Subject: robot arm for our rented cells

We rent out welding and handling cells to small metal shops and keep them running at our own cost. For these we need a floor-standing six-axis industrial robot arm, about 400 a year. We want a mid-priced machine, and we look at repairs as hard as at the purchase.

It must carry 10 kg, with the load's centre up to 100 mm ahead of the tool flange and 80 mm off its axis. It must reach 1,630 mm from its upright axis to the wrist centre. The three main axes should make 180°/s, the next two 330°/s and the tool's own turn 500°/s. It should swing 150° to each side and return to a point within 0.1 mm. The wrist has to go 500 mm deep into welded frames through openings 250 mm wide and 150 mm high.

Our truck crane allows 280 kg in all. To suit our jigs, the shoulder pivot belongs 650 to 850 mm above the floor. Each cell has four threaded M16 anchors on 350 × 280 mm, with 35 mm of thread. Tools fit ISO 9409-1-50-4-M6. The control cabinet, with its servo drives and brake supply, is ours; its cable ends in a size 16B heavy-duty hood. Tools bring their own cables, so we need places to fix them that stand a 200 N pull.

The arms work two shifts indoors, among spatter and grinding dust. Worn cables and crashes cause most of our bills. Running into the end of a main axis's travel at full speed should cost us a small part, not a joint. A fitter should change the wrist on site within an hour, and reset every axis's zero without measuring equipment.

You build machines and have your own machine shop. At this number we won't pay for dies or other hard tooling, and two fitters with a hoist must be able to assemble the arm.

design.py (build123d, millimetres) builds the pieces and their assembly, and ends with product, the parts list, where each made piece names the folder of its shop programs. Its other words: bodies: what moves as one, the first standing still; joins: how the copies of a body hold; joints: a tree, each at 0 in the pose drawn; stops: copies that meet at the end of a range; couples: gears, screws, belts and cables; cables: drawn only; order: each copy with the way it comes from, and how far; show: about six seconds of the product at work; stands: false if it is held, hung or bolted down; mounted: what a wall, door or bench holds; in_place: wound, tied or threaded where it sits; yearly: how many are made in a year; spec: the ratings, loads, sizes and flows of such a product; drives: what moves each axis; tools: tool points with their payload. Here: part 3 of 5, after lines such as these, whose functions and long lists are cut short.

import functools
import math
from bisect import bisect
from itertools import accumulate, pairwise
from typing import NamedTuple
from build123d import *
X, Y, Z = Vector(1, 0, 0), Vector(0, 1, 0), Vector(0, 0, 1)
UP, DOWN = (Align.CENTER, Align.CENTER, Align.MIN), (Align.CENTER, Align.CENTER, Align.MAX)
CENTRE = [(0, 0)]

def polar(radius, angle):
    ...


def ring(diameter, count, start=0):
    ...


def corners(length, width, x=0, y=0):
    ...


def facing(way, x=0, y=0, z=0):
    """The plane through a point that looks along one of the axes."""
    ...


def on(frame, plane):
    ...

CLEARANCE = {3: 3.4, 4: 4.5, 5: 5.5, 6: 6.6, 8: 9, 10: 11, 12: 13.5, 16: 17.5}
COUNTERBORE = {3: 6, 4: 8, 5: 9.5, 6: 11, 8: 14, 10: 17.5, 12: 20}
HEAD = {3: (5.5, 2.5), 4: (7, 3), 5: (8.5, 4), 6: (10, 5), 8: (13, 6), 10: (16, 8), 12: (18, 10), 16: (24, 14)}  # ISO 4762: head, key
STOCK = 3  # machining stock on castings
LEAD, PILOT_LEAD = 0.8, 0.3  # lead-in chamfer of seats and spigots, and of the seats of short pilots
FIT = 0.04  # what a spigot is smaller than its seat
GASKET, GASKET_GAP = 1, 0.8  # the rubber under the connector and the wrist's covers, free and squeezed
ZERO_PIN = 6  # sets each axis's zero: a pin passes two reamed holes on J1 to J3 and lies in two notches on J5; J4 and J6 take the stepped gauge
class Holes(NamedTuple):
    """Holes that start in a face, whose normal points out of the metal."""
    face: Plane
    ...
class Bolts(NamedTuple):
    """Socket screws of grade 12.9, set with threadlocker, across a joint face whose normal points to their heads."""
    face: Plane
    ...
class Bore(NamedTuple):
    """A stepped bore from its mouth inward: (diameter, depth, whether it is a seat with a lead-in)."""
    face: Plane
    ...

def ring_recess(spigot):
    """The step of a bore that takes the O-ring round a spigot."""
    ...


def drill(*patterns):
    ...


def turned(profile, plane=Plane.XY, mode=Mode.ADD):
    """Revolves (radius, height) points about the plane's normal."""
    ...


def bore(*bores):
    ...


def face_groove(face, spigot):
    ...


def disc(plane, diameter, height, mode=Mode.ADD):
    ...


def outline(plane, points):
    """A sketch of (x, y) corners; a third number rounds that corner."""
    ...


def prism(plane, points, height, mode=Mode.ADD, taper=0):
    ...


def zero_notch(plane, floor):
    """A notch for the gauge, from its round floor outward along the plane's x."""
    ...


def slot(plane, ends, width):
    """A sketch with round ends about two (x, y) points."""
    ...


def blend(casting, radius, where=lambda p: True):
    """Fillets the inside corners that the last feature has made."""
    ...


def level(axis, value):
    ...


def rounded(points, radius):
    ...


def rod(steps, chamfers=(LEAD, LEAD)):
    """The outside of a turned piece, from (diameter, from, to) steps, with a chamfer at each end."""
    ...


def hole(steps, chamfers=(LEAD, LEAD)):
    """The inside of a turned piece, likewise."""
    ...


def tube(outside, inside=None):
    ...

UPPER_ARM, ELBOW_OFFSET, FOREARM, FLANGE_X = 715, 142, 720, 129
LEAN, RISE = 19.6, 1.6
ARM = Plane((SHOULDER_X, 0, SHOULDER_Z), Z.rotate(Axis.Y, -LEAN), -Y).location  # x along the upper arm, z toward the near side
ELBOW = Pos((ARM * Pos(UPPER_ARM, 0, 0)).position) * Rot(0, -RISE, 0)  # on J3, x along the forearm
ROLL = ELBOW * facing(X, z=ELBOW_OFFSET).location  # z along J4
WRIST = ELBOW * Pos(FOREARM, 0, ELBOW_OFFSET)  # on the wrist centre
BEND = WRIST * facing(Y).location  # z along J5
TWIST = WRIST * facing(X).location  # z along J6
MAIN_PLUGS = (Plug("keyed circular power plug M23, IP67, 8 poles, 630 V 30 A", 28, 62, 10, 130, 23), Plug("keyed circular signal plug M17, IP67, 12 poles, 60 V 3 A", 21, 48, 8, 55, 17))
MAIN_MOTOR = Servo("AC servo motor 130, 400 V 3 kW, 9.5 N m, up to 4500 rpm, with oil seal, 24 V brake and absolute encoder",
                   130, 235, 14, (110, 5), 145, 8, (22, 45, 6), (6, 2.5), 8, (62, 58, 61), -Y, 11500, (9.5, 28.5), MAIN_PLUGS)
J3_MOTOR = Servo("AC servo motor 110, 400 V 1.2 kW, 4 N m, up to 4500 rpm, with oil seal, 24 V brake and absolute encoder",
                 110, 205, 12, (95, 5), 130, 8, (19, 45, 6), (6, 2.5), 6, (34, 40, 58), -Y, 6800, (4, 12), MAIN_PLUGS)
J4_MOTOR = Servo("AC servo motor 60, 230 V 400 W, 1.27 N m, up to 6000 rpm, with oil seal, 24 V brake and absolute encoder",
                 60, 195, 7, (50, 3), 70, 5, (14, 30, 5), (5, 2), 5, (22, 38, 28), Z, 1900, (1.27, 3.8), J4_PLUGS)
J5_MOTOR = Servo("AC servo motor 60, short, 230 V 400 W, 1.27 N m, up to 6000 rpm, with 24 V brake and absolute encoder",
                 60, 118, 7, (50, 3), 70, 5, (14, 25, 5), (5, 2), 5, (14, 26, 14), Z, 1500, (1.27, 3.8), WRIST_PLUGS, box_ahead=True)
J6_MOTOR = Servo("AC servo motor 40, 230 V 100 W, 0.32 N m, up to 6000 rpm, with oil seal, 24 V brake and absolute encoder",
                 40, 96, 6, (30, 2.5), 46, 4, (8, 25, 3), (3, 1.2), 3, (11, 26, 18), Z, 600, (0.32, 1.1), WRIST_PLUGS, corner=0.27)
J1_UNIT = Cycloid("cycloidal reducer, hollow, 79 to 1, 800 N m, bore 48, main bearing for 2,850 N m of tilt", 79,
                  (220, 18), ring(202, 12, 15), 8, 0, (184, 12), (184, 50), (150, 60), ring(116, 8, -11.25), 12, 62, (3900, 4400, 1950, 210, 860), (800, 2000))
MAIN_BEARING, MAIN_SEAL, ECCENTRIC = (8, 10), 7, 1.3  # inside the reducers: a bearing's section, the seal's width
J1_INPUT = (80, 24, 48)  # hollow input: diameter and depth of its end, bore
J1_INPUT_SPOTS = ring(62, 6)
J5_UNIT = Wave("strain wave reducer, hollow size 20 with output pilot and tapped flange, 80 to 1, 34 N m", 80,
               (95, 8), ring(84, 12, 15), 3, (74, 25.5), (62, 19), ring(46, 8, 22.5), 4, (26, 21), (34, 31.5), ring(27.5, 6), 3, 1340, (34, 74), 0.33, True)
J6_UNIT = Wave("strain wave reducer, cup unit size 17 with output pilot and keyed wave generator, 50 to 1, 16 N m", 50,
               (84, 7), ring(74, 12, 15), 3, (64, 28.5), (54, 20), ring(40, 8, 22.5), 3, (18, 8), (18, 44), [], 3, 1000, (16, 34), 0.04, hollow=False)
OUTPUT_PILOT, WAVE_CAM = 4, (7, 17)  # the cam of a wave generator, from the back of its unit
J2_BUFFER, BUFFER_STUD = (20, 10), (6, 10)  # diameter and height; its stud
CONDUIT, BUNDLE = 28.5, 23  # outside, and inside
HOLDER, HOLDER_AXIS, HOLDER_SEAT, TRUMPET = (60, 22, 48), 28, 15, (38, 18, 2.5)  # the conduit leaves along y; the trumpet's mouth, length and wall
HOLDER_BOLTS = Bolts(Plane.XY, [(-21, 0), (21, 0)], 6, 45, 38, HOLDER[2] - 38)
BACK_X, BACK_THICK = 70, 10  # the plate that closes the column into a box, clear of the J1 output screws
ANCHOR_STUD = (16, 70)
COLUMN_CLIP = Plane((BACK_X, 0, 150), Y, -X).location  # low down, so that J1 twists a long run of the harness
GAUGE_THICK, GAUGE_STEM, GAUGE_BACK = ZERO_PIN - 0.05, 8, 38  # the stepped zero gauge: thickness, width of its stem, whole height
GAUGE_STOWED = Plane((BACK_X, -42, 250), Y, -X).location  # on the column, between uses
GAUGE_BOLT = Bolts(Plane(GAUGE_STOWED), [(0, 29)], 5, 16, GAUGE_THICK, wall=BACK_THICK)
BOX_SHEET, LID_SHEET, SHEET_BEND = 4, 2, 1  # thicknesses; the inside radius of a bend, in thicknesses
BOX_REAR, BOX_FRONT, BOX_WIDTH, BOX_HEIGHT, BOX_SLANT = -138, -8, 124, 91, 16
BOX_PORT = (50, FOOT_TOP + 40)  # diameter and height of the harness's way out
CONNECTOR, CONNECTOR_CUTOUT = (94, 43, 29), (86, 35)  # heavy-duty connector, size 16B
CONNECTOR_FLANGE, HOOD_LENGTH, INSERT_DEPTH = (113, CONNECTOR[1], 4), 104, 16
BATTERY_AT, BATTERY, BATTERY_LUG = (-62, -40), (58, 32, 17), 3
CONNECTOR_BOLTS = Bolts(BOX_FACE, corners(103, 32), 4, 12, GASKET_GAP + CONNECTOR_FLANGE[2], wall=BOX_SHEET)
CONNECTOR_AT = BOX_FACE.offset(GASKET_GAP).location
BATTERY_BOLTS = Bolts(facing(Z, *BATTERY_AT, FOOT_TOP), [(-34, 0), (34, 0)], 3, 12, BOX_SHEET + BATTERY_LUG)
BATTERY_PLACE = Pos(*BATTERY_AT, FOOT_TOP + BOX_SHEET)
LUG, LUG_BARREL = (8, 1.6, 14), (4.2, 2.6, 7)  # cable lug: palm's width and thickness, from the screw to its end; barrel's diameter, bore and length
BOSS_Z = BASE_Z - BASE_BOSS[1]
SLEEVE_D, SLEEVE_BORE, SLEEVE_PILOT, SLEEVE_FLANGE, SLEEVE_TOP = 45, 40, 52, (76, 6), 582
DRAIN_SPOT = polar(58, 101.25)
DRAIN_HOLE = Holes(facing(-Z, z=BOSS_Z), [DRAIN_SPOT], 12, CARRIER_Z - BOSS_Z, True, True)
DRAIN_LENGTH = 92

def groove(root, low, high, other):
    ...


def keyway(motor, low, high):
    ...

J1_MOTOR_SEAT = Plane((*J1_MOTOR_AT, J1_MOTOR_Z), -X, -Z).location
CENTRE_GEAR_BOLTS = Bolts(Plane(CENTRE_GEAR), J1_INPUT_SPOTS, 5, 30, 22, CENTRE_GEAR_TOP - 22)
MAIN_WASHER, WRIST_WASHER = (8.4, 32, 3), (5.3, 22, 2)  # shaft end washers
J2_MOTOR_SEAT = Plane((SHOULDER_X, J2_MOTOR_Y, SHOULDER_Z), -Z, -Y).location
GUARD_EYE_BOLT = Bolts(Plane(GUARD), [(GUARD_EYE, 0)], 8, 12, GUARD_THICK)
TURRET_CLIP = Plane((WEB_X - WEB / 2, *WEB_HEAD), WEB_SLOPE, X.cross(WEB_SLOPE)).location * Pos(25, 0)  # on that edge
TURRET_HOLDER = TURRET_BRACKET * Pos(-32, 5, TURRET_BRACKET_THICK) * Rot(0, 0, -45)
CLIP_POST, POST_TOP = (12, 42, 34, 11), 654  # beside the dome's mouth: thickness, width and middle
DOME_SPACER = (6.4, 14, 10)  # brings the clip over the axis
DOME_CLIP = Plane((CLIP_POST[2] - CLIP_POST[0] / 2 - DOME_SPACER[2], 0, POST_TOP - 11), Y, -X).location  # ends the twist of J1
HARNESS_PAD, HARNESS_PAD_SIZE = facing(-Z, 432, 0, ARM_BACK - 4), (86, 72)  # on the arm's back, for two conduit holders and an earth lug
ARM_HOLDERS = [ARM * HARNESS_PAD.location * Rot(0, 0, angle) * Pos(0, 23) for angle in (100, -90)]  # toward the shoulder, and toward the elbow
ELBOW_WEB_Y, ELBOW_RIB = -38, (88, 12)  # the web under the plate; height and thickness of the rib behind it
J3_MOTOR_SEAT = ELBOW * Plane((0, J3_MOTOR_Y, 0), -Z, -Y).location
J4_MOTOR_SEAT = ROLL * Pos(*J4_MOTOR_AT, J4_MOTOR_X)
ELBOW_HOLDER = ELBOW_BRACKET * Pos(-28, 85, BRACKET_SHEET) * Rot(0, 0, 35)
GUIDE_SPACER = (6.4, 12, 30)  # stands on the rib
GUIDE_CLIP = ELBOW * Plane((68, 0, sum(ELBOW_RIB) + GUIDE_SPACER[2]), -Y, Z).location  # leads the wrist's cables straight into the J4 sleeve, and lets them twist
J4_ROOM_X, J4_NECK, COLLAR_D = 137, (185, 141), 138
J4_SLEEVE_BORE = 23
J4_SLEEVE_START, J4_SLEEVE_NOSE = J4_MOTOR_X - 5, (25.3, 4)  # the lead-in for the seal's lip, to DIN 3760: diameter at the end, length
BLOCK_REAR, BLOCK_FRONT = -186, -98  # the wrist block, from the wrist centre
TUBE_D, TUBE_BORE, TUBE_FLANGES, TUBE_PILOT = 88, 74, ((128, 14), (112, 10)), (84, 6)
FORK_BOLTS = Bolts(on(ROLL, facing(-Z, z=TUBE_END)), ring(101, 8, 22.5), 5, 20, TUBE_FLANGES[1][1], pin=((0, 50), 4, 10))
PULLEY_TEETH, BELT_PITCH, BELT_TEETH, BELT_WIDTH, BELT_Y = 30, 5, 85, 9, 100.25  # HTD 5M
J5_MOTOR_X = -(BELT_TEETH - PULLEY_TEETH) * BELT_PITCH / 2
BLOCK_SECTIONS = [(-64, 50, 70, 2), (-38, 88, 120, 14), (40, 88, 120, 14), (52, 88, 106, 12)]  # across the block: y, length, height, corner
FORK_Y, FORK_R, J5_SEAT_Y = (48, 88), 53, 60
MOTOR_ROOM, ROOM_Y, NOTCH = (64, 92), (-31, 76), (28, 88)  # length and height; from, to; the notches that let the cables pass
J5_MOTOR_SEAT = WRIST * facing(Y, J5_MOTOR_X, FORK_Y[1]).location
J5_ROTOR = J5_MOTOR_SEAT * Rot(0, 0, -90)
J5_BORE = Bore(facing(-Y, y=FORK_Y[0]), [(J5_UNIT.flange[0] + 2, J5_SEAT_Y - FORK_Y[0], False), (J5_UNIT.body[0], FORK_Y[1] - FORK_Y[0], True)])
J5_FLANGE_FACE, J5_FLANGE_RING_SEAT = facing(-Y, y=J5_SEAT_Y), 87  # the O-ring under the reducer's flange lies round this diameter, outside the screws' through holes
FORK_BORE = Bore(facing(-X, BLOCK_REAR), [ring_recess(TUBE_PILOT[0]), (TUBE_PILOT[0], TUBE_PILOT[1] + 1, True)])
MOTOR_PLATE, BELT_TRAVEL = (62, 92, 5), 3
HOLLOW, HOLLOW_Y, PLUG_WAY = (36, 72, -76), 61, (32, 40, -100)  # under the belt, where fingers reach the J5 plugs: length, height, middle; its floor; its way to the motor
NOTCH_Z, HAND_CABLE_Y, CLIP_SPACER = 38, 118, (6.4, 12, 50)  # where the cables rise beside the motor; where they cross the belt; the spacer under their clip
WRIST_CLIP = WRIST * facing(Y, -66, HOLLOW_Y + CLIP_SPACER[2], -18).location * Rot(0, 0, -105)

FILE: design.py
COUPLING_PLACES = [WRIST * Plane((J5_MOTOR_X + x, FORK_Y[1], z), Z, Y).location for x, z in ((5, -NOTCH_Z), (-6, 2 - NOTCH_Z))]  # the J6 leads part from the harness here
BLOCK_HOLES = Holes(facing(Z, (BLOCK_REAR + BLOCK_FRONT) / 2, -28, BLOCK_SECTIONS[1][2] / 2), [(-22, 0), (22, 0)], 5, 7, True)  # for a tool cable's clamp
J5_NOTCH = 6  # depth of the zero notches, which face each other on top of fork and swing housing
FORK_NOTCH = (Plane((0, FORK_Y[0] + J5_NOTCH, 0), Z, -Y), 44)
J5_CASE_BOLTS = Bolts(Plane(BEND).offset(J5_SEAT_Y), J5_UNIT.spots, 3, 30, 23, FORK_Y[1] - J5_SEAT_Y - 23)
PLATE_BOLTS = Bolts(on(WRIST, facing(Y, J5_MOTOR_X, FORK_Y[1])), corners(44, 79), 4, 12, MOTOR_PLATE[2], wall=FORK_Y[1] - ROOM_Y[1])
J5_MOTOR_BOLTS = Bolts(on(J5_MOTOR_SEAT, facing(-Z)), J5_MOTOR.spots, 5, 12, J5_MOTOR.flange, wall=MOTOR_PLATE[2])
COVER_HEIGHT, COVER_WALL, COVER_DRAFT = 44, 4.5, 4
COVER_BOLTS = Bolts(on(WRIST, facing(Y, y=FORK_Y[1])), [(-177, 22), (-177, -22), (-70, 43), (-70, -43), polar(44, 60), polar(44, -60)], 4, 30, 22, GASKET_GAP + COVER_HEIGHT - 22)


def octagon(length, height, corner, x=0):
    return [(x + i * (length / 2 - a), j * (height / 2 - b)) for i, j in ((1, 1), (-1, 1), (-1, -1), (1, -1)) for a, b in (((0, corner), (corner, 0)) if i == j else ((corner, 0), (0, corner)))]


def fork_outline(plane, inset=0):
    with BuildSketch(plane) as shape:
        add(outline(Plane.XY, [(BLOCK_REAR, 41, 16), (BLOCK_REAR, -41, 16), (BLOCK_REAR + 12, -FORK_R, 16), (0, -FORK_R), (0, FORK_R), (BLOCK_REAR + 12, FORK_R, 16)]))
        Circle(FORK_R)
        if inset:
            offset(amount=-inset)
    return shape.sketch


@functools.cache
def fork_outside():
    middle, (near, far) = (BLOCK_REAR + BLOCK_FRONT) / 2, FORK_Y
    side = lambda y: facing(Y, y=y)
    with BuildPart() as fork:
        loft([outline(side(y), octagon(length, height, corner, middle + 4 * (y < -50))) for y, length, height, corner in BLOCK_SECTIONS], ruled=True)
        extrude(fork_outline(side(near)), far + STOCK - near, dir=Y)
        blend(fork, 4, lambda p: level(X, BLOCK_FRONT)(p) and level(Y, near)(p))
        turned([(0, -STOCK), (TUBE_FLANGES[1][0] / 2, -STOCK), (TUBE_FLANGES[1][0] / 2, 16), (40, 32), (0, 32)], facing(X, BLOCK_REAR))
    return fork.part


@functools.cache
def fork_core():
    """The motor's room with its mouth, the way from the tube, and the hollow."""
    far = FORK_Y[1] + STOCK
    with BuildPart() as core:
        prism(facing(Y, J5_MOTOR_X, ROOM_Y[0]), rounded(corners(*MOTOR_ROOM), 4), ROOM_Y[1] - ROOM_Y[0])
        loft([outline(facing(Y, J5_MOTOR_X, y), rounded(corners(a, b), 4)) for y, a, b in ((ROOM_Y[0], *MOTOR_ROOM), (-55, 38, 58))])
        for mouth in ((MOTOR_ROOM[0], MOTOR_ROOM[0]), NOTCH):
            prism(facing(Y, J5_MOTOR_X, ROOM_Y[1]), rounded(corners(*mouth), 4), far - ROOM_Y[1])
        disc(facing(X, BLOCK_REAR - STOCK), TUBE_BORE, 22)
        prism(facing(X, BLOCK_REAR + 6), rounded(corners(26, MOTOR_ROOM[1] - 2), 4), 14)
        for room, corner in ((HOLLOW, 10), (PLUG_WAY, 2)):
            prism(facing(Y, y=HOLLOW_Y), rounded(corners(*room), corner), far - HOLLOW_Y)
    return core.part


@functools.cache
def cast_wrist_fork():
    near, far = FORK_Y
    with BuildPart() as fork:
        add(fork_outside())
        add(fork_core(), mode=Mode.SUBTRACT)
        disc(facing(Y, y=near), J5_UNIT.body[0] - 2 * STOCK, far + STOCK - near, Mode.SUBTRACT)
    return fork.part


def make_wrist_fork():
    with BuildPart() as fork:
        add(cast_wrist_fork())
        prism(facing(Y, y=FORK_Y[1]), corners(3 * -BLOCK_REAR, 3 * FORK_R), STOCK, Mode.SUBTRACT)
        disc(FORK_BORE.face, TUBE_FLANGES[1][0] + 2, STOCK, Mode.SUBTRACT)
        bore(J5_BORE, FORK_BORE)
        face_groove(J5_FLANGE_FACE, J5_FLANGE_RING_SEAT)
        extrude(zero_notch(*FORK_NOTCH), J5_NOTCH, dir=-Y, mode=Mode.SUBTRACT)
        drill(*(bolts.tapped(WRIST) for bolts in (PLATE_BOLTS, COVER_BOLTS, FORK_BOLTS, WRIST_CLIP_BOLT)))
        drill(FORK_BOLTS.pin_seat(WRIST), J5_CASE_BOLTS.clear(WRIST), J5_CASE_BOLTS.counterbores(WRIST), BLOCK_HOLES)
    return fork.part


def make_motor_plate():
    """Slides on its slots to tighten the belt"""
    length, height, thick = MOTOR_PLATE
    with BuildPart() as plate:
        with BuildSketch():
            RectangleRounded(length, height, 4)
            Circle(J5_MOTOR.spigot[0] / 2 + 0.1, mode=Mode.SUBTRACT)
            with Locations(*PLATE_BOLTS.spots):
                SlotCenterToCenter(BELT_TRAVEL, CLEARANCE[PLATE_BOLTS.d], mode=Mode.SUBTRACT)
            with Locations((0, height / 2), (0, -height / 2)):
                RectangleRounded(NOTCH[0] - 4, height - J5_MOTOR.square - 2, 3, mode=Mode.SUBTRACT)
        extrude(amount=thick)
        drill(J5_MOTOR_BOLTS.tapped(J5_MOTOR_SEAT))
    return plate.part


COVER_AT = COVER_BOLTS.face.offset(GASKET_GAP).location
COVER_BOSS = 8  # radius of the screws' bosses, which grow out of the wall
COVER_BOSSES = [Vector(x, y) + 3 * (Vector(x, y).normalized() if x > 0 else -X if x < J5_MOTOR_X else Y * math.copysign(1, y)) for x, y in COVER_BOLTS.spots]


def cover_level(z, wall=0):
    return fork_outline(Plane.XY.offset(z), wall + math.tan(math.radians(COVER_DRAFT)) * (z + STOCK))


def belt_cover_skin():
    with BuildPart() as skin:
        loft([cover_level(-STOCK), cover_level(COVER_HEIGHT)])
        fillet(skin.edges().group_by(Axis.Z)[-1], 7)
    return skin.part


def belt_cover_room():
    with BuildPart() as room:
        loft([cover_level(-STOCK, COVER_WALL), cover_level(COVER_HEIGHT - COVER_WALL, COVER_WALL)])
        fillet(room.edges().group_by(Axis.Z)[-1], 3)
        with Locations(*(boss - Z * STOCK for boss in COVER_BOSSES)):
            Cone(COVER_BOSS, COVER_BOSS + 0.02 * (COVER_HEIGHT + STOCK), COVER_HEIGHT + STOCK, align=UP, mode=Mode.SUBTRACT)
    return room.part


def make_belt_cover():
    with BuildPart() as cover:
        add(belt_cover_skin())
        add(belt_cover_room(), mode=Mode.SUBTRACT)
        split(bisect_by=Plane.XY)
        drill(COVER_BOLTS.clear(COVER_AT), COVER_BOLTS.counterbores(COVER_AT))
    return cover.part


def make_belt_cover_gasket():
    with BuildPart() as gasket:
        with BuildSketch() as opening:
            add(fork_outline(Plane.XY, COVER_WALL + 0.5))
            with Locations(*COVER_BOSSES):
                Circle(COVER_BOSS, mode=Mode.SUBTRACT)
        extrude(fork_outline(Plane.XY), GASKET, dir=Z)
        extrude(opening.sketch, GASKET, dir=Z, mode=Mode.SUBTRACT)
        drill(COVER_BOLTS.clear(COVER_BOLTS.face.location))
    return gasket.part


HAND_REAR, HAND_JOINT, HAND_NOSE, HAND_FRONT, HAND_SIZE = -72, -58, 66, 79, (88, 100)  # the swing housing; its width and height
HAND_ROOM, BULKHEAD_X = [(30, 42, 18), (-32, 42, 18), (-32, -42, 18), (30, -42, 18)], 32
HAND_PLATE, HAND_WINDOW, HAND_CORNER, NOSE_R = 3, 58, 4, J6_UNIT.flange[0] / 2 + 1
HAND_FACE_Y = HAND_PLATE - HAND_SIZE[0] / 2
J5_OUTPUT_Y = J5_SEAT_Y - J5_UNIT.output[1]
J5_SLEEVE_D, J5_SLEEVE_PRESS, J5_SLEEVE_BORE, J5_SLEEVE_END = 19, 0.05, 16, 106
SLEEVE_Y, HEAD_FACE, CAPTIVE_WASHER = 32.5, 56, (9, 0.8)  # the face in the room that is milled for sleeve and output screws, and its diameter; the screws' washers
HAND_HEAD_FACE = Bore(facing(-Y, y=HAND_ROOM[0][0] - 1), [(HEAD_FACE, SLEEVE_Y - HAND_ROOM[0][0] + 1, False)])
J6_SEAT = TWIST * Pos(0, 0, HAND_FRONT)
J6_MOTOR_SEAT = TWIST * Pos(0, 0, BULKHEAD_X) * Rot(0, 0, 180)  # its plugs lie under the side cover
J5_PILOT, J5_RING_SEAT = HAND_SIZE[0] / 2 - J5_OUTPUT_Y, 50  # depth of the output's seat; the O-ring in it lies round this diameter, outside the screws' through holes
J5_OUTPUT_FACE = facing(Y, y=J5_OUTPUT_Y)
HAND_J5_BORE = Bore(facing(Y, y=HAND_SIZE[0] / 2), [(J5_UNIT.output[0], J5_PILOT, True), (J5_UNIT.shaft[0] + 2, J5_PILOT + 1.5, False),
                                                    (J5_SLEEVE_D, HAND_SIZE[0] / 2 - HAND_ROOM[0][0], False)], PILOT_LEAD)
J6_NOTCH = 12  # length of the zero notch on top of the nose
HAND_NOTCH, NOSE_NOTCH = (Plane((0, HAND_SIZE[0] / 2 - J5_NOTCH, 0), Z, Y), FORK_NOTCH[1]), (Plane((HAND_FRONT - J6_NOTCH, 0, 0), Z, X), NOSE_R - ZERO_PIN / 2)
HAND_WINDOW_BORE = Bore(facing(-Y, y=HAND_FACE_Y), [(HAND_WINDOW, 17, False)])
J6_BORE = Bore(facing(X, HAND_FRONT), [ring_recess(J6_UNIT.body[0]), (J6_UNIT.body[0], J6_UNIT.body[1] + 0.5, True), (35, 44, False)])
J6_MOTOR_BORE = Bore(facing(-X, BULKHEAD_X), [(J6_MOTOR.spigot[0], HAND_FRONT - BULKHEAD_X - J6_BORE.steps[-1][1], True)], PILOT_LEAD)
J5_OUTPUT_BOLTS = Bolts(on(WRIST, facing(-Y, y=J5_OUTPUT_Y)), J5_UNIT.output_spots, 4, 16, J5_OUTPUT_Y - SLEEVE_Y + CAPTIVE_WASHER[1], pin=((23, 0), 3, 10))
J6_CASE_BOLTS = Bolts(Plane(J6_SEAT), J6_UNIT.spots, 3, 14, J6_UNIT.flange[1])
J6_MOTOR_BOLTS = Bolts(on(J6_MOTOR_SEAT, facing(-Z)), J6_MOTOR.spots, 4, 14, J6_MOTOR.flange)  # from the dry side, into blind holes
J6_END_BOLT = Bolts(Plane(J6_MOTOR_SEAT).offset(J6_MOTOR.shaft[1]), CENTRE, 3, 10, 4)
HAND_PLATE_BOLTS = Bolts(on(WRIST, HAND_WINDOW_BORE.face), corners(54, 52), 4, 12, GASKET_GAP + HAND_PLATE, wall=HAND_ROOM[1][0] - HAND_FACE_Y + 3)
HAND_CAP_BOLTS = Bolts(on(WRIST, facing(-X, HAND_JOINT)), corners(67, 84), 4, 12, GASKET_GAP + 3, HAND_JOINT - HAND_REAR - 3)


def make_swing_housing():
    width, height = HAND_SIZE
    with BuildPart() as housing:
        prism(facing(X, HAND_JOINT), corners(width, height), HAND_FRONT - HAND_JOINT)
        chamfer(housing.edges().filter_by(Axis.X), HAND_CORNER)
        turned([(NOSE_R, HAND_FRONT), (NOSE_R + 26, HAND_FRONT - 26), (NOSE_R + 26, HAND_FRONT)], facing(X), Mode.SUBTRACT)
        prism(facing(X, HAND_JOINT), HAND_ROOM, BULKHEAD_X - HAND_JOINT, Mode.SUBTRACT)
        prism(HAND_WINDOW_BORE.face, [(HAND_JOINT, -height), (HAND_NOSE, -height), (HAND_NOSE, height), (HAND_JOINT, height)], HAND_PLATE, Mode.SUBTRACT)
        bore(HAND_J5_BORE, HAND_WINDOW_BORE, HAND_HEAD_FACE, J6_BORE, J6_MOTOR_BORE)
        face_groove(J5_OUTPUT_FACE, J5_RING_SEAT)
        face_groove(J6_MOTOR_BORE.face, J6_MOTOR.spigot[0])
        extrude(zero_notch(*HAND_NOTCH), J5_NOTCH, dir=Y, mode=Mode.SUBTRACT)
        extrude(zero_notch(*NOSE_NOTCH), J6_NOTCH, dir=X, mode=Mode.SUBTRACT)
        drill(J5_OUTPUT_BOLTS.clear(WRIST), J5_OUTPUT_BOLTS.pin_hole(WRIST))
        drill(*(bolts.tapped(WRIST) for bolts in (J6_CASE_BOLTS, J6_MOTOR_BOLTS, HAND_PLATE_BOLTS, HAND_CAP_BOLTS)))
    return housing.part


HAND_PLATE_AT = HAND_PLATE_BOLTS.face.offset(GASKET_GAP).location


def side_cover_blank(thickness):
    half = HAND_SIZE[1] / 2 - 2
    prism(Plane.XY, [(HAND_JOINT + 0.3, half, 2), (HAND_JOINT + 0.3, -half, 2), (HAND_NOSE - 0.3, -half, 10), (HAND_NOSE - 0.3, half, 10)], thickness)
    drill(HAND_PLATE_BOLTS.clear(HAND_PLATE_AT))


def make_side_cover():
    with BuildPart() as cover:
        side_cover_blank(HAND_PLATE)
    return cover.part


def make_side_cover_gasket():
    with BuildPart() as gasket:
        side_cover_blank(GASKET)
        Hole(HAND_WINDOW / 2)
    return gasket.part


HAND_CAP_AT = HAND_CAP_BOLTS.face.offset(GASKET_GAP).location
CAP_SKIN = [(-STOCK, HAND_SIZE[0] + 0.4, HAND_SIZE[1] + 0.4, 6), (3, *HAND_SIZE, 6), (HAND_JOINT - HAND_REAR, 76, 56, 6)]  # level, width, height, corner
CAP_ROOM = [(-STOCK, 66, 66, 12), (9, 60, 48, 10)]


def cap_body(levels):
    with BuildPart() as body:
        loft([outline(Plane.XY.offset(z), rounded(corners(width, height), r)) for z, width, height, r in levels], ruled=True)
    return body.part


def make_rear_cap():
    with BuildPart() as cap:
        add(cap_body(CAP_SKIN))
        add(cap_body(CAP_ROOM), mode=Mode.SUBTRACT)
        split(bisect_by=Plane.XY)
        drill(HAND_CAP_BOLTS.clear(HAND_CAP_AT), HAND_CAP_BOLTS.counterbores(HAND_CAP_AT))
    return cap.part


def make_rear_cap_gasket():
    with BuildPart() as gasket:
        prism(Plane.XY, rounded(corners(*HAND_SIZE), 7), GASKET)
        prism(Plane.XY, rounded(corners(*CAP_ROOM[0][1:3]), CAP_ROOM[0][3]), GASKET, Mode.SUBTRACT)
        drill(HAND_CAP_BOLTS.clear(HAND_CAP_AT))
    return gasket.part


J5_SLEEVE_OUT = rod([(22, SLEEVE_Y - 1.5, SLEEVE_Y), (J5_SLEEVE_D + J5_SLEEVE_PRESS, SLEEVE_Y, SLEEVE_Y + 6), (J5_SLEEVE_D - 0.4, SLEEVE_Y + 8, J5_SLEEVE_END)], (0.3, 0.3))
J5_SLEEVE_IN = hole([(J5_SLEEVE_BORE, SLEEVE_Y - 1.5, J5_SLEEVE_END)], (1, 0.4))


def make_j5_sleeve():
    """Turns with the swing housing and guards the J6 cables"""
    with BuildPart() as sleeve:
        tube(J5_SLEEVE_OUT, J5_SLEEVE_IN)
    return sleeve.part


# The tool face follows ISO 9409-1-50-4-M6.
J6_OUTPUT_X = HAND_FRONT + J6_UNIT.output[1]
FLANGE_OUT = rod([(63, J6_OUTPUT_X - 3, FLANGE_X)], (LEAD, 1))
FLANGE_SEAT = hole([(J6_UNIT.output[0], J6_OUTPUT_X - 3, J6_OUTPUT_X)], (0.5, 0))
FLANGE_NOTCH_X, FLANGE_NOTCH_R, FLANGE_NOTCH_LENGTH = 108, 28, 16  # the keyway for the zero gauge, in line with the tool's dowel: its middle and its floor
FLANGE_RECESS = hole([(31.5, FLANGE_X - 6, FLANGE_X)], (0, 0.5))
TOOL_HOLES = Holes(facing(Z, z=FLANGE_X), ring(50, 4, 45), 6, 10, True)
TOOL_DOWEL = Holes(facing(Z, z=FLANGE_X), [(0, 25)], 6, 8)
J6_OUTPUT_BOLTS = Bolts(Plane(TWIST).offset(J6_OUTPUT_X), J6_UNIT.output_spots, 3, 20, 15, FLANGE_X - J6_OUTPUT_X - 15, pin=((20, 0), 3, 10))

def flange_notch():
    run = (FLANGE_NOTCH_LENGTH - ZERO_PIN) / 2
    return slot(facing(Y, 0, FLANGE_NOTCH_R, FLANGE_NOTCH_X), [(0, run), (0, -run)], ZERO_PIN)


def make_tool_flange():
    with BuildPart() as flange:
        turned([*FLANGE_OUT, *FLANGE_RECESS[::-1], (0, FLANGE_RECESS[0][1]), (0, FLANGE_SEAT[-1][1]), *FLANGE_SEAT[::-1]])
        drill(J6_OUTPUT_BOLTS.clear(TWIST), J6_OUTPUT_BOLTS.counterbores(TWIST), J6_OUTPUT_BOLTS.pin_hole(TWIST), TOOL_HOLES, TOOL_DOWEL)
        extrude(flange_notch(), ZERO_PIN, dir=Y, mode=Mode.SUBTRACT)
    return flange.part


# The gauge's arms, as (length, height above the stem's tip). On J4 the stem stands in the collar's block and the short arm lies in the housing's;
# on J6 it stands in the flange's keyway, and the long arm bridges the reducer and lies in the nose's notch.
GAUGE_ARMS = {4: (16, (J4_NECK[0] - COLLAR_D) / 2), 6: (35, NOSE_R - FLANGE_NOTCH_R)}


def make_zero_gauge():
    """Goes in only where both notches are in line"""
    (short, high), (long, low), half = GAUGE_ARMS[4], GAUGE_ARMS[6], GAUGE_STEM / 2
    with BuildPart() as gauge:
        prism(Plane.XY, rounded([(-half, 0), (half, 0), (half, high), (half + short, high), (half + short, GAUGE_BACK), (-half - long, GAUGE_BACK), (-half - long, low), (-half, low)], 1), GAUGE_THICK)
        drill(GAUGE_BOLT.clear(GAUGE_STOWED))
    return gauge.part


# ---------------------------------------------------------------- cable clips

# Each clip's bore is that of its bundle, pressed together: all thirteen cables; the nine of the arm; the two J6 leads.
BIG_CLIP, SMALL_CLIP, LEAST_CLIP, CLIP_LINER, CLIP_BAND = 30, BUNDLE, 9, 1.8, (15, 1)
LOOSE_CLIP = 18  # round the wrist's four cables, with play
# A liner covers each end of a sleeve that turns against the cables: the sleeve's bore, the liner's wall and length, its head's diameter and height
J1_LINER, J4_LINER, J5_LINER, LINER_PRESS = (SLEEVE_BORE, 1.5, 14, 45, 4), (J4_SLEEVE_BORE, 1.2, 12, 29, 4), (J5_SLEEVE_BORE, 1, 10, 21, 3), 0.08
J1_LINER_PLACES = [facing(Z, z=SLEEVE_TOP).location, facing(-Z, z=BOSS_Z - SLEEVE_FLANGE[1]).location]
J4_LINER_AT, J5_LINER_AT = ROLL * facing(-Z, z=J4_SLEEVE_START).location, BEND * Pos(0, 0, J5_SLEEVE_END)


def clip_bolt(place, size, wall=0, spacer=0, length=12):
    return Bolts(Plane(place).offset(-spacer), [(size / 2 + 8, 0)], 6, length, 2 * CLIP_BAND[1] + spacer, wall=wall)


COLUMN_CLIP_BOLT, DOME_CLIP_BOLT = clip_bolt(COLUMN_CLIP, BIG_CLIP, wall=BACK_THICK), clip_bolt(DOME_CLIP, BIG_CLIP, wall=CLIP_POST[0], spacer=DOME_SPACER[2], length=20)
TURRET_CLIP_BOLT = clip_bolt(TURRET_CLIP, SMALL_CLIP)
GUIDE_CLIP_BOLT = clip_bolt(GUIDE_CLIP, LOOSE_CLIP, wall=ELBOW_RIB[1], spacer=GUIDE_SPACER[2], length=45)
WRIST_CLIP_BOLT = clip_bolt(WRIST_CLIP, LEAST_CLIP, wall=HOLLOW_Y - FORK_Y[0], spacer=CLIP_SPACER[2], length=65)


# ---------------------------------------------------------------- bought pieces

def hexagon(plane, across, height, mode=Mode.ADD):
    prism(plane, ring(across / math.cos(math.pi / 6), 6), height, mode)


@functools.cache
def make_screw(d, length):
    """ISO 4762"""
    head, key = HEAD[d]
    with BuildPart() as screw:
        tube(rod([(d, -length, 0), (head, 0, d)], (0.1 * d, 0.1 * d)))
        hexagon(Plane.XY.offset(d), key, -0.55 * d, Mode.SUBTRACT)
    return screw.part


def screw_of(bolts):
    return make_screw(bolts.d, bolts.length)


@functools.cache
def make_washer_screw(d, length):
    """Its washer is rolled on, and can't drop off."""
    with BuildPart() as screw:
        add(make_screw(d, length))
        disc(Plane.XY, CAPTIVE_WASHER[0], -CAPTIVE_WASHER[1])
    return screw.part


@functools.cache
def make_buffer():
    """Rubber on a steel disc with a stud."""
    (d, height), (stud, length) = J2_BUFFER, BUFFER_STUD
    with BuildPart() as buffer:
        tube(rod([(stud, -length, 0), (d, 0, height)], (0.6, 1)))
    return buffer.part


@functools.cache
def make_washer(inside, outside, thickness):
    with BuildPart() as washer:
        Cylinder(outside / 2, thickness, align=UP)
        Hole(inside / 2)
    return washer.part


def make_nut():
    """ISO 4032 M8"""
    with BuildPart() as nut:
        hexagon(Plane.XY, 13, 6.8)
        Hole(GUARD_EYE_BOLT.d / 2)
    return nut.part


@functools.cache
def make_stud():
    with BuildPart() as stud:
        tube(rod([(ANCHOR_STUD[0], -ANCHOR_STUD[1], 0)], (0.6, 0.6)))
    return stud.part


@functools.cache
def make_dowel(d, length):
    """ISO 2338"""
    with BuildPart() as dowel:
        tube(rod([(d, 0, length)], (d / 10, d / 10)))
    return dowel.part


def dowel_of(bolts):
    return make_dowel(*bolts.pin[1:])


@functools.cache
def make_dome_nut():
    """DIN 1587 M16"""
    with BuildPart() as nut:
        Cylinder(11.4, 32, align=UP)
        fillet(nut.edges().group_by(Axis.Z)[-1], 11)
        hexagon(Plane.XY, 24, 12.8)
        disc(Plane.XY, ANCHOR_STUD[0], 19.2, Mode.SUBTRACT)
    return nut.part


@functools.cache
def make_o_ring(inside, cord):
    with BuildPart() as o_ring:
        Torus((inside + cord) / 2, cord / 2)
    return o_ring.part


def make_lip_seal(shaft, outside, width):
    """Rotary shaft seal, as it is before fitting; its sprung lip looks up, to the grease."""
    r, h = shaft / 2, (outside - shaft) / 2
    case = [(0.93, 0), (1.015, 0.1), (1.015, 0.9), (0.93, 1), (0.76, 1), (0.72, 0.95), (0.72, 0.28)]
    lip = [(0.3, 0.28), (0.25, 0.42), (0.3, 0.56), (0.42, 0.66), (0.36, 0.88), (0.23, 0.95), (-0.11, 0.72), (0.205, 0.28), (0.22, 0)]
    with BuildPart() as seal:
        turned([*((r + a * h, b * width) for a, b in case), *((r + a * width, b * width) for a, b in lip)])
    return seal.part


def ball_race(inside, outside, width, low=0, mode=Mode.ADD):
    with Locations((0, 0, low + width / 2)):
        Torus((inside + outside) / 4, (outside - inside) / 8 + 0.03 * (mode == Mode.SUBTRACT), mode=mode)


def make_outer_ring(inside, outside, width):
    """The outer ring of a ball bearing, with its row of balls."""
    with BuildPart() as outer:
        tube(rod([(outside, 0, width)], (0.4, 0.4)), hole([(0.35 * inside + 0.65 * outside, 0, width)], (0, 0)))
        ball_race(inside, outside, width)
    return outer.part


def make_inner_ring(inside, outside, width):
    with BuildPart() as inner:
        tube(rod([(0.65 * inside + 0.35 * outside, 0, width)], (0, 0)), hole([(inside, 0, width)], (0.4, 0.4)))
        ball_race(inside, outside, width, mode=Mode.SUBTRACT)
    return inner.part


def motor_flute(motor):
    return motor.spots[0][0] - HEAD[motor.screw][0] / 2 - 0.5


def motor_body(motor, top, bottom):
    """A length of a motor's body, whose corners are fluted for the flange screws."""
    half, flute = motor.square / 2, motor_flute(motor)
    quarter = [(half, flute, 1), (flute, flute, HEAD[motor.screw][0] / 2), (flute, half, 1)]
    prism(Plane.XY.offset(-top), [(i * x, j * y, r) for i, j in ((1, 1), (-1, 1), (-1, -1), (1, -1)) for x, y, r in quarter[::i * j]], top - bottom)


def journal(motor):
    return round(1.25 * motor.shaft[0])


def spigot_ring(spigot, cord):
    """The O-ring in a spigot: its bore and cord."""
    return spigot[0] - 2 * (cord - 0.5), cord


LATCH, BARB = (0.9, 0.9), (0.5, 1, 3)  # a flat plug's latch and the slit under it; its barb's height, and from where to where it lies in the socket


def plug_nose(plug, play=0):
    """The nose of a flat plug with its barb or, with play, its socket."""
    half, (barb, near, far) = plug.height / 2 - 1 + play, BARB
    prism(facing(-Y, y=plug.width / 2 - 1 + play), [(-half, 0), (-half, -plug.nose - play), (half, -plug.nose - play), (half, -far - play), (half + barb, play - near), (half, play - near), (half, 0)],
          plug.width - 2 + 2 * play)


def flat_socket(plug):
    with BuildPart() as socket:
        plug_nose(plug, 0.03)
    return socket.part


def motor_box(motor):
    out, across, along = motor.box
    prism(facing(X, motor.square / 2, 0, motor.box_middle.Z), rounded(corners(across, along), 1), out)
    drill(*motor.socket_holes)
    for mouth, plug in zip(motor.sockets, motor.plugs):
        if not plug.thread:
            add(mouth * flat_socket(plug), mode=Mode.SUBTRACT)


@functools.cache
def make_motor_stator(motor):
    with BuildPart() as stator:
        prism(Plane.XY, rounded(corners(motor.square, motor.square), motor.square / 12), -motor.flange)
        motor_body(motor, motor.flange, motor.brake)
        tube(rod([(motor.spigot[0] - FIT, 0, motor.spigot[1])], (0, 0.4)))
        if motor.box_ahead:
            motor_box(motor)
        if motor.plugs == MAIN_PLUGS:
            groove(spigot_ring(motor.spigot, 2)[0], 1, 3.6, motor.spigot[0])
        Hole(journal(motor) / 2 + 0.03)
        disc(Plane.XY.offset(-2 * motor.flange), motor.square / 2 + 2, 3 * motor.flange - motor.brake, Mode.SUBTRACT)
        drill(motor.flange_holes)
    return stator.part


@functools.cache
def make_motor_brake(motor):
    with BuildPart() as brake:
        motor_body(motor, motor.brake, motor.encoder)
        if not motor.box_ahead:
            motor_box(motor)
        Hole(journal(motor) / 2 + 0.5, motor.length)
        disc(Plane.XY.offset(5 - motor.encoder), 0.6 * motor.square + 2, 5, Mode.SUBTRACT)
    return brake.part


@functools.cache
def make_motor_encoder(motor):
    with BuildPart() as encoder:
        prism(Plane.XY.offset(-motor.encoder), octagon(0.94 * motor.square, 0.94 * motor.square, motor.corner * motor.square), motor.encoder - motor.length)
        chamfer(encoder.edges().group_by(Axis.Z)[0], motor.square / 30)
        disc(Plane.XY.offset(-motor.encoder), motor.square / 2, motor.encoder - motor.length + 3, Mode.SUBTRACT)
    return encoder.part


@functools.cache
def make_motor_rotor(motor):
    """Code disc, brake disc, magnets, and the shaft with its key."""
    (d, length, shoulder), (width, height), rear = motor.shaft, motor.key, -motor.encoder
    steps = [(0.4 * motor.square, rear - 4, rear - 2), (journal(motor), rear - 2, rear + 6), (0.6 * motor.square, rear + 6, rear + 9),
             (journal(motor), rear + 9, motor.flange + 2 - motor.brake), (motor.square / 2, motor.flange + 2 - motor.brake, -2 * motor.flange - 2),
             (journal(motor), -2 * motor.flange - 2, shoulder), (d, shoulder, length)]
    with BuildPart() as rotor:
        tube(rod(steps, (0, 0.5)))
        with BuildSketch(facing(X, z=(shoulder + length) / 2 + 2)):
            SlotOverall(length - shoulder - 8, width, rotation=90)
        extrude(amount=d / 2 + height)
        if motor.end_screw:
            drill(motor.end_hole)
    return rotor.part


@functools.cache
def make_plug(size):
    (latch, slit), top = LATCH, size.height / 2 - 1
    with BuildPart() as plug:
        if size.thread:
            tube(rod([(size.thread, -size.nose, 0), (size.width, 0, size.length / 2), (0.8 * size.width, size.length / 2, size.length)], (0.4, size.width / 12)))
        else:
            Box(size.height, size.width, size.length, align=UP)
            plug_nose(size)
            prism(facing(Z, top - latch - slit / 2, 0, 1 - size.nose), corners(slit, size.width), size.nose + size.length, Mode.SUBTRACT)
    return plug.part


def make_coupling(size):
    """A flat plug, latched into the free socket on the end of another cable."""
    with BuildPart() as coupling:
        Box(size.height, size.width, size.length, align=UP)
        Box(size.height + 1, size.width + 1, size.length + size.nose, align=DOWN)
    return coupling.part


TIE, TIE_X = (3.6, 1.2), 2  # width and thickness; where it lies round the J6 motor


def make_cable_tie():
    """Drawn tight round the J6 motor and its two leads."""
    (width, thick), half, flute = TIE, J6_MOTOR.square / 2, motor_flute(J6_MOTOR)
    power, encoder = (half + d for d in WRIST_LEADS)
    side = J6_MOTOR.sockets[0].position.Y + 2
    with BuildPart() as tie:
        inside = outline(Plane.XY, [(encoder, -side), (power, side), *octagon(2 * half, 2 * half, half - flute)])
        with BuildSketch():
            add(inside)
            offset(amount=thick)
            with Locations((-half - 2, 0)):
                Rectangle(4, 6)
            add(inside, mode=Mode.SUBTRACT)
        extrude(amount=width / 2, both=True)
    return tie.part


def main_bearing(unit):
    """The inner races are ground into the carrier."""
    return unit.output[0] - 5, unit.output[0] + 2 * MAIN_BEARING[0], MAIN_BEARING[1]


def make_cycloid_case(unit):
    (flange, thick), (spigot, depth), (neck, top) = unit.flange, unit.spigot, unit.neck
    with BuildPart() as case:
        tube(rod([(spigot - FIT, -depth, 0), (flange, 0, thick), (neck, thick, top)]), hole([(main_bearing(unit)[1], -depth, top)], (0, 0)))
        groove(spigot_ring(unit.spigot, 2.5)[0], -6.6, -3.4, spigot)
        drill(Holes(Plane.XY.offset(thick), unit.spots, CLEARANCE[unit.screw], thick))
        if unit.sunk:
            drill(Holes(Plane.XY.offset(thick), unit.spots, COUNTERBORE[unit.screw], unit.sunk))
    return case.part


def make_cycloid_carrier(unit, pin_seat):
    (low, high), (circle, crank), width = unit.bearings, unit.cranks, MAIN_BEARING[1]
    with BuildPart() as carrier:
        for bottom, top in ((low, low + width), (high, unit.output[1])):
            tube(rod([(unit.output[0] - FIT, bottom, top)]), hole([(unit.centre, bottom, top)], (0, 0)))
            ball_race(*main_bearing(unit), bottom, Mode.SUBTRACT)
        with Locations(*[(x, y, low + width) for x, y in ring(circle, 6)]):
            Cylinder(crank / 2, high - low - width, align=UP)
        drill(unit.output_holes, pin_seat)
        if unit is J1_UNIT:
            drill(Holes(unit.output_holes.face, [DRAIN_SPOT], 6, unit.output[1] - high))
    return carrier.part


def make_cycloid_disc(unit):
    circle, crank = unit.cranks
    with BuildPart() as wheel:
        with BuildSketch():
            with Locations((ECCENTRIC, 0)):
                Circle(main_bearing(unit)[1] / 2 - ECCENTRIC - 0.1)
                Circle(unit.centre / 2 + 2 * ECCENTRIC, mode=Mode.SUBTRACT)
            with Locations(*ring(circle, 6)):
                Circle(crank / 2 + 0.02, mode=Mode.SUBTRACT)
        extrude(amount=unit.disc_thickness)
    return wheel.part


def make_cycloid_seal(unit):
    return make_lip_seal(unit.output[0] - FIT, main_bearing(unit)[1], MAIN_SEAL)


J1_INPUT_HOLES = Holes(Plane.XY, J1_INPUT_SPOTS, CENTRE_GEAR_BOLTS.d, 10, True, True)


def make_hollow_input():
    end, depth, inside = J1_INPUT
    collar, length = depth - J1_UNIT.spigot[1] - 1, depth + J1_UNIT.neck[1]
    with BuildPart() as shaft:
        tube(rod([(J1_UNIT.centre - 0.1, -length, -collar), (end - FIT, -collar, 0)]), hole([(inside, -length, 0)]))
        drill(J1_INPUT_HOLES)
    return shaft.part


def make_input_gear(unit, motor, bolt):
    """Comes with its reducer, bored and keyed for the motor's shaft."""
    d, length, shoulder = motor.shaft
    with BuildPart() as gear:
        tube(rod([(d + 16, shoulder, length + 5), (unit.centre - 0.1, length + 5, length + bolt.grip)]),
             hole([(d, shoulder, length + 1), (CLEARANCE[bolt.d], length + 1, length + bolt.grip)], (LEAD, 0)))
        keyway(motor, shoulder, length + 1)
    return gear.part


def make_wave_housing(unit):
    """With the circular spline and the crossed roller bearing's outer ring."""
    (flange, thick), (body, depth), top = unit.flange, unit.body, unit.output[1] - OUTPUT_PILOT
    with BuildPart() as housing:
        tube(rod([(body - FIT, -depth, 0), (flange, 0, thick), (body, thick, top)], (0.5, 0.5)),
             hole([(unit.shaft[0] + 0.1 if unit.hollow else unit.output[0] - 1, -depth, 5 - depth), (unit.output[0], 5 - depth, top)], (0, 0)))
        ball_race(unit.output[0] - 8, unit.output[0] + 8, thick)
        drill(unit.flange_holes)
    return housing.part


def make_wave_output(unit, pin_seat):
    (output, top), low = unit.output, 6 - unit.body[1]
    with BuildPart() as cup:
        tube(rod([(output - FIT, low, top)], (0, 0.5)))
        disc(Plane.XY, output - 2, low, Mode.SUBTRACT)
        if unit.hollow:
            Hole(unit.shaft[0] / 2 + 0.05)
        ball_race(output - 8, output + 8, unit.flange[1], mode=Mode.SUBTRACT)
        drill(unit.output_holes, pin_seat)
    return cup.part


def wave_cam(unit):
    return unit.output[0] - 2.1, *(z - unit.body[1] for z in WAVE_CAM)


def make_keyed_generator(unit, motor, bolt):
    """Stands on the shoulder of the motor's shaft, keyed, and clamped by the end screw."""
    (hub, depth), (d, length, shoulder), cam = unit.input, motor.shaft, wave_cam(unit)
    end = length - shoulder - depth
    with BuildPart() as generator:
        tube(rod([(hub, -depth, cam[1]), cam], (0.4, LEAD)),
             hole([(d, -depth, end + 1), (CLEARANCE[bolt.d], end + 1, end + bolt.grip), (COUNTERBORE[bolt.d], end + bolt.grip, cam[2])], (0.3, 0)))
        keyway(motor, -depth, end + 1)
    return generator.part


def make_wave_generator(unit):
    (shaft, inside), (end, depth), rear, top = unit.shaft, unit.input, -unit.body[1], unit.output[1] + 1
    cam = wave_cam(unit)
    with BuildPart() as generator:
        tube(rod([(end - FIT, -depth, rear - 0.5), (shaft, rear - 0.5, cam[1]), cam, (shaft, cam[2], top)], (0.4, 0.3)),
             hole([(inside, -depth, top)], (0.3, 0.3)))
        drill(unit.input_holes)
    return generator.part


PITCH_R = PULLEY_TEETH * BELT_PITCH / (2 * math.pi)
BELT_BACK, BELT_LAND, BELT_TOOTH = 1.17, 0.57, [(0.58, 1.94), (1.07, 1.61), (1.44, 0.97), (1.8, 0)]
PULLEY_FACE, PULLEY_FLANGE, PULLEY_GROOVE = 10.5, (52, 1), (3.25, 3.05, 2.16)
BELT_AT = WRIST * facing(Y, J5_MOTOR_X, BELT_Y).location
J5_INPUT_Y = J5_SEAT_Y + J5_UNIT.input[1]
PULLEY_BOLTS = Bolts(Plane(BEND).offset(J5_INPUT_Y), J5_UNIT.input_spots, 3, 10, 6)
J5_END_BOLT = Bolts(Plane(J5_ROTOR).offset(J5_MOTOR.shaft[1]), CENTRE, 5, 12, 1 + WRIST_WASHER[2])


def make_belt():
    span, wrap = -J5_MOTOR_X, math.pi * PITCH_R

    def along(s, out):
        lap, s = divmod(s, span + wrap)
        x, y = (s - span / 2, PITCH_R + out) if s < span else polar(PITCH_R + out, 90 - math.degrees((s - span) / PITCH_R))
        x += span / 2 * (s >= span)
        return (span / 2 - x, -y) if lap else (span / 2 + x, y)

    tooth = [(side * u, -BELT_LAND - depth) for side in (-1, 1) for u, depth in BELT_TOOTH[::side]]
    with BuildPart() as belt:
        with BuildSketch():
            with Locations((span / 2, 0)):
                SlotCenterToCenter(span, 2 * (PITCH_R + BELT_BACK))
            Polygon(*[along((k + 0.5) * BELT_PITCH + u, out) for k in range(BELT_TEETH) for u, out in tooth], align=None, mode=Mode.SUBTRACT)
        extrude(amount=BELT_WIDTH / 2, both=True)
    return belt.part


def pulley_rim(middle):
    (mouth, floor, depth), tip = PULLEY_GROOVE, PITCH_R - BELT_LAND
    gap = outline(Plane.XY, [(0.3, mouth / 2), (-depth, floor / 2, 1.4), (-depth, -floor / 2, 1.4), (0.3, -mouth / 2)])
    with BuildSketch(Plane.XY.offset(middle)) as rim:
        Circle(tip)
        with PolarLocations(tip, PULLEY_TEETH, 180 / PULLEY_TEETH):
            add(gap, mode=Mode.SUBTRACT)
    extrude(rim.sketch, PULLEY_FACE / 2, both=True)


def make_motor_pulley():
    (d, length, shoulder), (flange, thick), middle = J5_MOTOR.shaft, PULLEY_FLANGE, BELT_Y - FORK_Y[1]
    with BuildPart() as pulley:
        pulley_rim(middle)
        for side in (1, -1):
            disc(Plane.XY.offset(middle + side * PULLEY_FACE / 2), flange, side * thick)
        disc(Plane.XY.offset(shoulder), 2 * d, length + 1 - shoulder)
        Hole(d / 2)
        keyway(J5_MOTOR, shoulder, length + 1)
    return pulley.part


def make_reducer_pulley():
    """Has no flanges, so that the belt slides on and off."""
    with BuildPart() as pulley:
        pulley_rim(BELT_Y)
        disc(Plane.XY.offset(J5_INPUT_Y - 2), J5_UNIT.input[0] + 5, PULLEY_BOLTS.grip)
        disc(Plane.XY.offset(J5_INPUT_Y), J5_UNIT.shaft[1], PULLEY_FACE, Mode.SUBTRACT)
        disc(Plane.XY.offset(J5_INPUT_Y), J5_UNIT.input[0], -2, Mode.SUBTRACT)
        disc(Plane.XY.offset(J5_INPUT_Y + PULLEY_BOLTS.grip), J5_UNIT.input[0] + 1, PULLEY_FACE, Mode.SUBTRACT)
        drill(PULLEY_BOLTS.clear(BEND))
    return pulley.part


@functools.cache
def make_lug():
    """The screw stands on the origin, and the wire leaves along x."""
    (width, thick, end), (d, inside, length) = LUG, LUG_BARREL
    with BuildPart() as lug:
        prism(Plane.XY, [(-width / 2, width / 2, 3.9), (-width / 2, -width / 2, 3.9), (width / 2, -width / 2), (end - length + 1, -1), (end - length + 1, 1), (width / 2, width / 2)], thick)
        Hole(2.15)
        disc(facing(X, end, 0, d / 2), d, -length)
        disc(facing(X, end, 0, d / 2), inside, 1 - length, Mode.SUBTRACT)
    return lug.part


@functools.cache
def make_grease_nipple():
    """DIN 71412 A, M8 x 1"""
    with BuildPart() as nipple:
        turned([(1.25, -5.5), (3.4, -5.5), (4, -4.9), (4, 3), (3, 3), (2.45, 4.4), (2.45, 5.8), (3.25, 6.8), (3.25, 7.9), (1.6, 10.5), (0, 10.5), (0, 3), (1.25, 3)])
        hexagon(Plane.XY, 9, 3)
    return nipple.part


HUB_PLUG = (20, 14, 25, 4, 10)  # DIN 908: thread and length, collar and height, key
VENT_PLUG = (8, 1, 8, 4)  # DIN 906: thread, pitch, length, key


@functools.cache
def make_screw_plug(size):
    d, length, collar, height, key = size
    with BuildPart() as plug:
        tube(rod([(d, -length, 0), (collar, 0, height)], (0.7, 0.5)))
        hexagon(Plane.XY.offset(height), key, -0.75 * key, Mode.SUBTRACT)
    return plug.part


def make_vent_plug():
    """Seals in its taper thread, with sealant, so that its port needs no flat face."""
    d, _, length, key = VENT_PLUG
    with BuildPart() as plug:
        tube(rod([(d, -length, 0)], (0.6, 0.6)))
        hexagon(Plane.XY, key, -length / 2, Mode.SUBTRACT)
    return plug.part


def make_drain_pipe():
    with BuildPart() as pipe:
        tube(rod([(DRAIN_HOLE.d, -12, 0), (17, 0, DRAIN_LENGTH)]))
        hexagon(Plane.XY.offset(DRAIN_LENGTH - 20), 20, 17)
        disc(Plane.XY.offset(-12), 7, DRAIN_LENGTH, Mode.SUBTRACT)
    return pipe.part


def make_connector():
    """Bulkhead housing, size 16B, with its insert."""
    length, width, height = CONNECTOR
    with BuildPart() as housing:
        prism(Plane.XY, rounded(corners(*CONNECTOR_FLANGE[:2]), 4), CONNECTOR_FLANGE[2])
        prism(Plane.XY, rounded(corners(length, width), 6), height)
        prism(Plane.XY, rounded(corners(CONNECTOR_CUTOUT[0] - 2, CONNECTOR_CUTOUT[1] - 1), 3), -INSERT_DEPTH)
        drill(CONNECTOR_BOLTS.clear(CONNECTOR_AT))
    return housing.part


def make_connector_gasket():
    with BuildPart() as gasket:
        prism(Plane.XY, rounded(corners(*CONNECTOR_FLANGE[:2]), 4), GASKET)
        prism(Plane.XY, rounded(corners(*CONNECTOR_CUTOUT), 3), GASKET, Mode.SUBTRACT)
        drill(CONNECTOR_BOLTS.clear(CONNECTOR_AT))
    return gasket.part


def make_connector_hood():
    length, width, _ = CONNECTOR
    with BuildPart() as hood:
        prism(Plane.XY, rounded(corners(length, width), 6), HOOD_LENGTH)
        fillet(hood.edges().group_by(Axis.Z)[-1], 5)
        prism(Plane.XY.offset(3), rounded(corners(length - 6, width - 6), 3), HOOD_LENGTH - 9, Mode.SUBTRACT)
        disc(Plane.XY.offset(HOOD_LENGTH), 32, -6, Mode.SUBTRACT)
    return hood.part


def make_battery():
    with BuildPart() as battery:
        prism(Plane.XY, rounded(corners(*BATTERY[:2]), 3), BATTERY[2])
        with BuildSketch():
            SlotOverall(BATTERY[0] + 18, 10)
        extrude(amount=BATTERY_LUG)
        drill(BATTERY_BOLTS.clear(BATTERY_PLACE))
    return battery.part


def make_grommet():
    """Slit, with a hole that seals on each cable; its waist is larger than the port, which presses it shut."""
    port = BOX_PORT[0]
    with BuildPart() as grommet:
        tube(rod([(port + 4, -BOX_SHEET - 3, -BOX_SHEET), (port + 1, -BOX_SHEET, 0), (port + 8, 0, 2.2)], (2, LEAD)))
        for d, across, over in [*sum(CABLES.values(), ()), EARTH_LEAD]:
            with Locations((GROMMET_SPREAD * across, GROMMET_SPREAD * over)):
                Hole(d / 2)
    return grommet.part


def make_duct_plug():
    """Slit, and pressed into the forearm tube: it seals the wrist, and grips its four cables against the twist of J4."""
    with BuildPart() as plug:
        tube(rod([(DUCT_PLUG[0], 0, DUCT_PLUG[1])], (2, 2)))
        for axis, spots in DUCT_SPOTS.items():
            for (d, *_), spot in zip(CABLES[axis], spots):
                with Locations(spot):
                    Hole(d / 2)
    return plug.part


@functools.cache
def make_liner(size):
    """Slit, so that it goes round the cables, and drawn as it sits sprung into a sleeve's end; its rounded mouth covers the rim."""
    sleeve, wall, length, head, height = size
    outside, inside = (sleeve + LINER_PRESS) / 2, sleeve / 2 - wall
    with BuildPart() as liner:
        revolve(outline(Plane.XZ, [(inside, -length), (outside - PILOT_LEAD, -length), (outside, 2 - length), (outside, 0), (head / 2, 0), (head / 2, height, 0.4), (inside, height, 0.8 * height)]), Axis.Z)
    return liner.part


def clip_axis(size):
    return size / 2 + CLIP_LINER + CLIP_BAND[1]


@functools.cache
def make_clip(size):
    """P-clip, with its liner; the bundle runs along y."""
    (width, thick), screw = CLIP_BAND, size / 2 + 8
    with BuildPart() as clip:
        with BuildSketch(Plane.XZ):
            Rectangle(screw + 7, 2 * thick, align=Align.MIN)
            with Locations((0, clip_axis(size))):
                Circle(clip_axis(size))
                Circle(size / 2, mode=Mode.SUBTRACT)
        extrude(amount=width / 2, both=True)
        with Locations((screw, 0, 2 * thick)):
            Hole(3.2, 2 * thick)
    return clip.part


@functools.cache
def make_conduit_holder():
    (width, length, height), (mouth, flare, wall), throat = HOLDER, TRUMPET, CONDUIT / 2
    front = facing(Y, y=length / 2, z=HOLDER_AXIS)
    with BuildPart() as holder:
        with BuildSketch():
            SlotOverall(width, length)
        extrude(amount=height)
        with BuildSketch(Plane(front.origin, X, Z)) as trumpet:
            with BuildLine():
                curves = [TangentArc((throat + out, 0), (mouth / 2 + out, flare), tangent=(0, 1)) for out in (0, wall)]
                for end in (0, 1):
                    Line(*(curve @ end for curve in curves))
            make_face()
        revolve(trumpet.sketch, Axis(front.origin, Y))
        bore(Bore(front, [(CONDUIT, HOLDER_SEAT, False), (BUNDLE, length, False)]))
        drill(HOLDER_BOLTS.clear(), HOLDER_BOLTS.counterbores())
    return holder.part


# ---------------------------------------------------------------- harness

MOTORS = {1: (MAIN_MOTOR, J1_MOTOR_SEAT, "turret"), 2: (MAIN_MOTOR, J2_MOTOR_SEAT, "turret"), 3: (J3_MOTOR, J3_MOTOR_SEAT, "elbow"),
          4: (J4_MOTOR, J4_MOTOR_SEAT, "elbow"), 5: (J5_MOTOR, J5_MOTOR_SEAT, "forearm"), 6: (J6_MOTOR, J6_MOTOR_SEAT, "hand")}
CABLES = {1: ((11, 6.8, 6.9), (5.5, 0.3, 12.4)), 2: ((11, 8.9, -4), (5.5, 4.4, -11.6)), 3: ((9, -0.8, -6.6), (5.5, -7.2, -10.2)), 4: ((6.5, -12, -0.1), (5.5, -10.9, -6)),
          5: ((6.5, -5.4, -0.3), (5.5, 1.7, 0.3)), 6: ((6.5, -1.8, 5.2), (5.5, -7.8, 6.4))}  # power, encoder: diameter and place in the bundle
EARTH_LEAD = (3.6, -12.1, 5)
WRIST_LEADS = (5, 4)  # from the couplings to the J6 motor: loose cores in braid, which bear the short twist of J5
GROMMET_SPREAD = 1.35
WHOLE, FANNED, ARM_LAY, WRIST_LAY = (0, 0, 1), (0, 0, GROMMET_SPREAD), (-5.6, -1.8, 1), (-2.7, 4, 1)  # the place in the bundle that follows the way, and how far the cables are spread
CABLE_BEND, TRUNK_BEND, ARM_BEND, WRIST_BEND = 3.05, 45, 34, 25  # in diameters; radii of the three bundles
LOOP_BEND = CABLE_BEND * CONDUIT
DUCT_PLUG, DUCT_PLUG_AT = (TUBE_BORE + 2, 20), ROLL * Pos(0, 0, 440)  # diameter, length
DUCT_SPOTS = {5: [(5, 16), (-5, 16)], 6: [(-5, -16), (5, -16)]}  # its holes
INSERT_BACK = CONNECTOR_AT * Pos(0, 0, -INSERT_DEPTH)


def point(body, frame, x=0, y=0, z=0, radius=0):
    return body, (frame * Pos(x, y, z)).position, radius


def leg(lay, radius, *points):
    return [(body, corner, radius, lay) for body, corner, _ in points]


def in_holder(body, holder, along=HOLDER[1] / 2 - HOLDER_SEAT):
    """A point on a holder's axis; if nothing else is said, the floor of the conduit's seat."""
    return point(body, holder, 0, along, HOLDER_AXIS)


def loops():
    """The conduits over J2 and J3, from holder to holder, 680 and 720 long. Their stiffness keeps them off links and motors, and over R85, through their joints' whole travel."""
    lower, upper = ARM_HOLDERS
    shoulder = leg(ARM_LAY, LOOP_BEND, in_holder("turret", TURRET_HOLDER), in_holder("turret", TURRET_HOLDER, 87), point("turret", Location(), 162, 138, 882),
                   point("upper arm", ARM, 274, 80, 66), in_holder("upper arm", lower, 81), in_holder("upper arm", lower))
    elbow = leg(ARM_LAY, LOOP_BEND, in_holder("upper arm", upper), in_holder("upper arm", upper, 118), point("upper arm", ARM, 570, 47, -190),
                point("elbow", ELBOW, -127, 265, -48), in_holder("elbow", ELBOW_HOLDER, 41), in_holder("elbow", ELBOW_HOLDER))
    return shoulder, elbow


def trunk():
    """The bundle's way from the connector to the forearm, as legs; at the end of each, cables leave it."""
    world, big, small, (shoulder, elbow) = Location(), clip_axis(BIG_CLIP), clip_axis(SMALL_CLIP), loops()
    column, port, fall = BACK_X - big, BOX_PORT[1], (INSERT_BACK.position.Z - BOX_PORT[1]) / math.sin(math.radians(BOX_SLANT))
    rise, turn = in_holder("turret", TURRET_HOLDER, -27), in_holder("elbow", ELBOW_HOLDER, -47)  # where the cables run upright behind these two holders
    behind_motor = Pos(turn[1]) * Rot(0, -RISE, 0)
    pedestal = [*leg(WHOLE, TRUNK_BEND, point("frame", INSERT_BACK), point("frame", INSERT_BACK, z=-fall)),
                *leg(FANNED, TRUNK_BEND, point("frame", world, BOX_FRONT - 16, 0, port), point("frame", world, BOX_FRONT + 8, 0, port)),
                *leg(WHOLE, TRUNK_BEND, point("frame", world, column, 0, port), point("frame", world, column, 0, BOSS_Z - 100), point("frame", world, z=BOSS_Z - 35),
                     point("turret", world, z=SLEEVE_TOP + 4), point("turret", DOME_CLIP, 0, -9, big))]
    turret = leg(ARM_LAY, ARM_BEND, point("turret", DOME_CLIP, ARM_LAY[0], -52, big + ARM_LAY[1]), point("turret", world, 70, -18, 692),
                 *(point("turret", TURRET_CLIP, 0, along, small) for along in (25, -40)), point("turret", Pos(rise[1]), z=-75), rise)
    arm = leg(ARM_LAY, ARM_BEND, point("upper arm", ARM * HARNESS_PAD.location, z=HOLDER_AXIS))
    drum = leg(ARM_LAY, ARM_BEND, turn, point("elbow", behind_motor, z=ARM_BEND + 2))
    forearm = leg(WRIST_LAY, WRIST_BEND, point("elbow", behind_motor, 6, -2, 58), point("elbow", ELBOW, -34, 10, 84), point("elbow", ELBOW, 0, 0, 90), point("elbow", ROLL, z=45),
                  point("forearm", ROLL, z=J4_SLEEVE_START), point("forearm", DUCT_PLUG_AT, z=-90))
    return pedestal, turret + shoulder, arm + elbow + drum, forearm
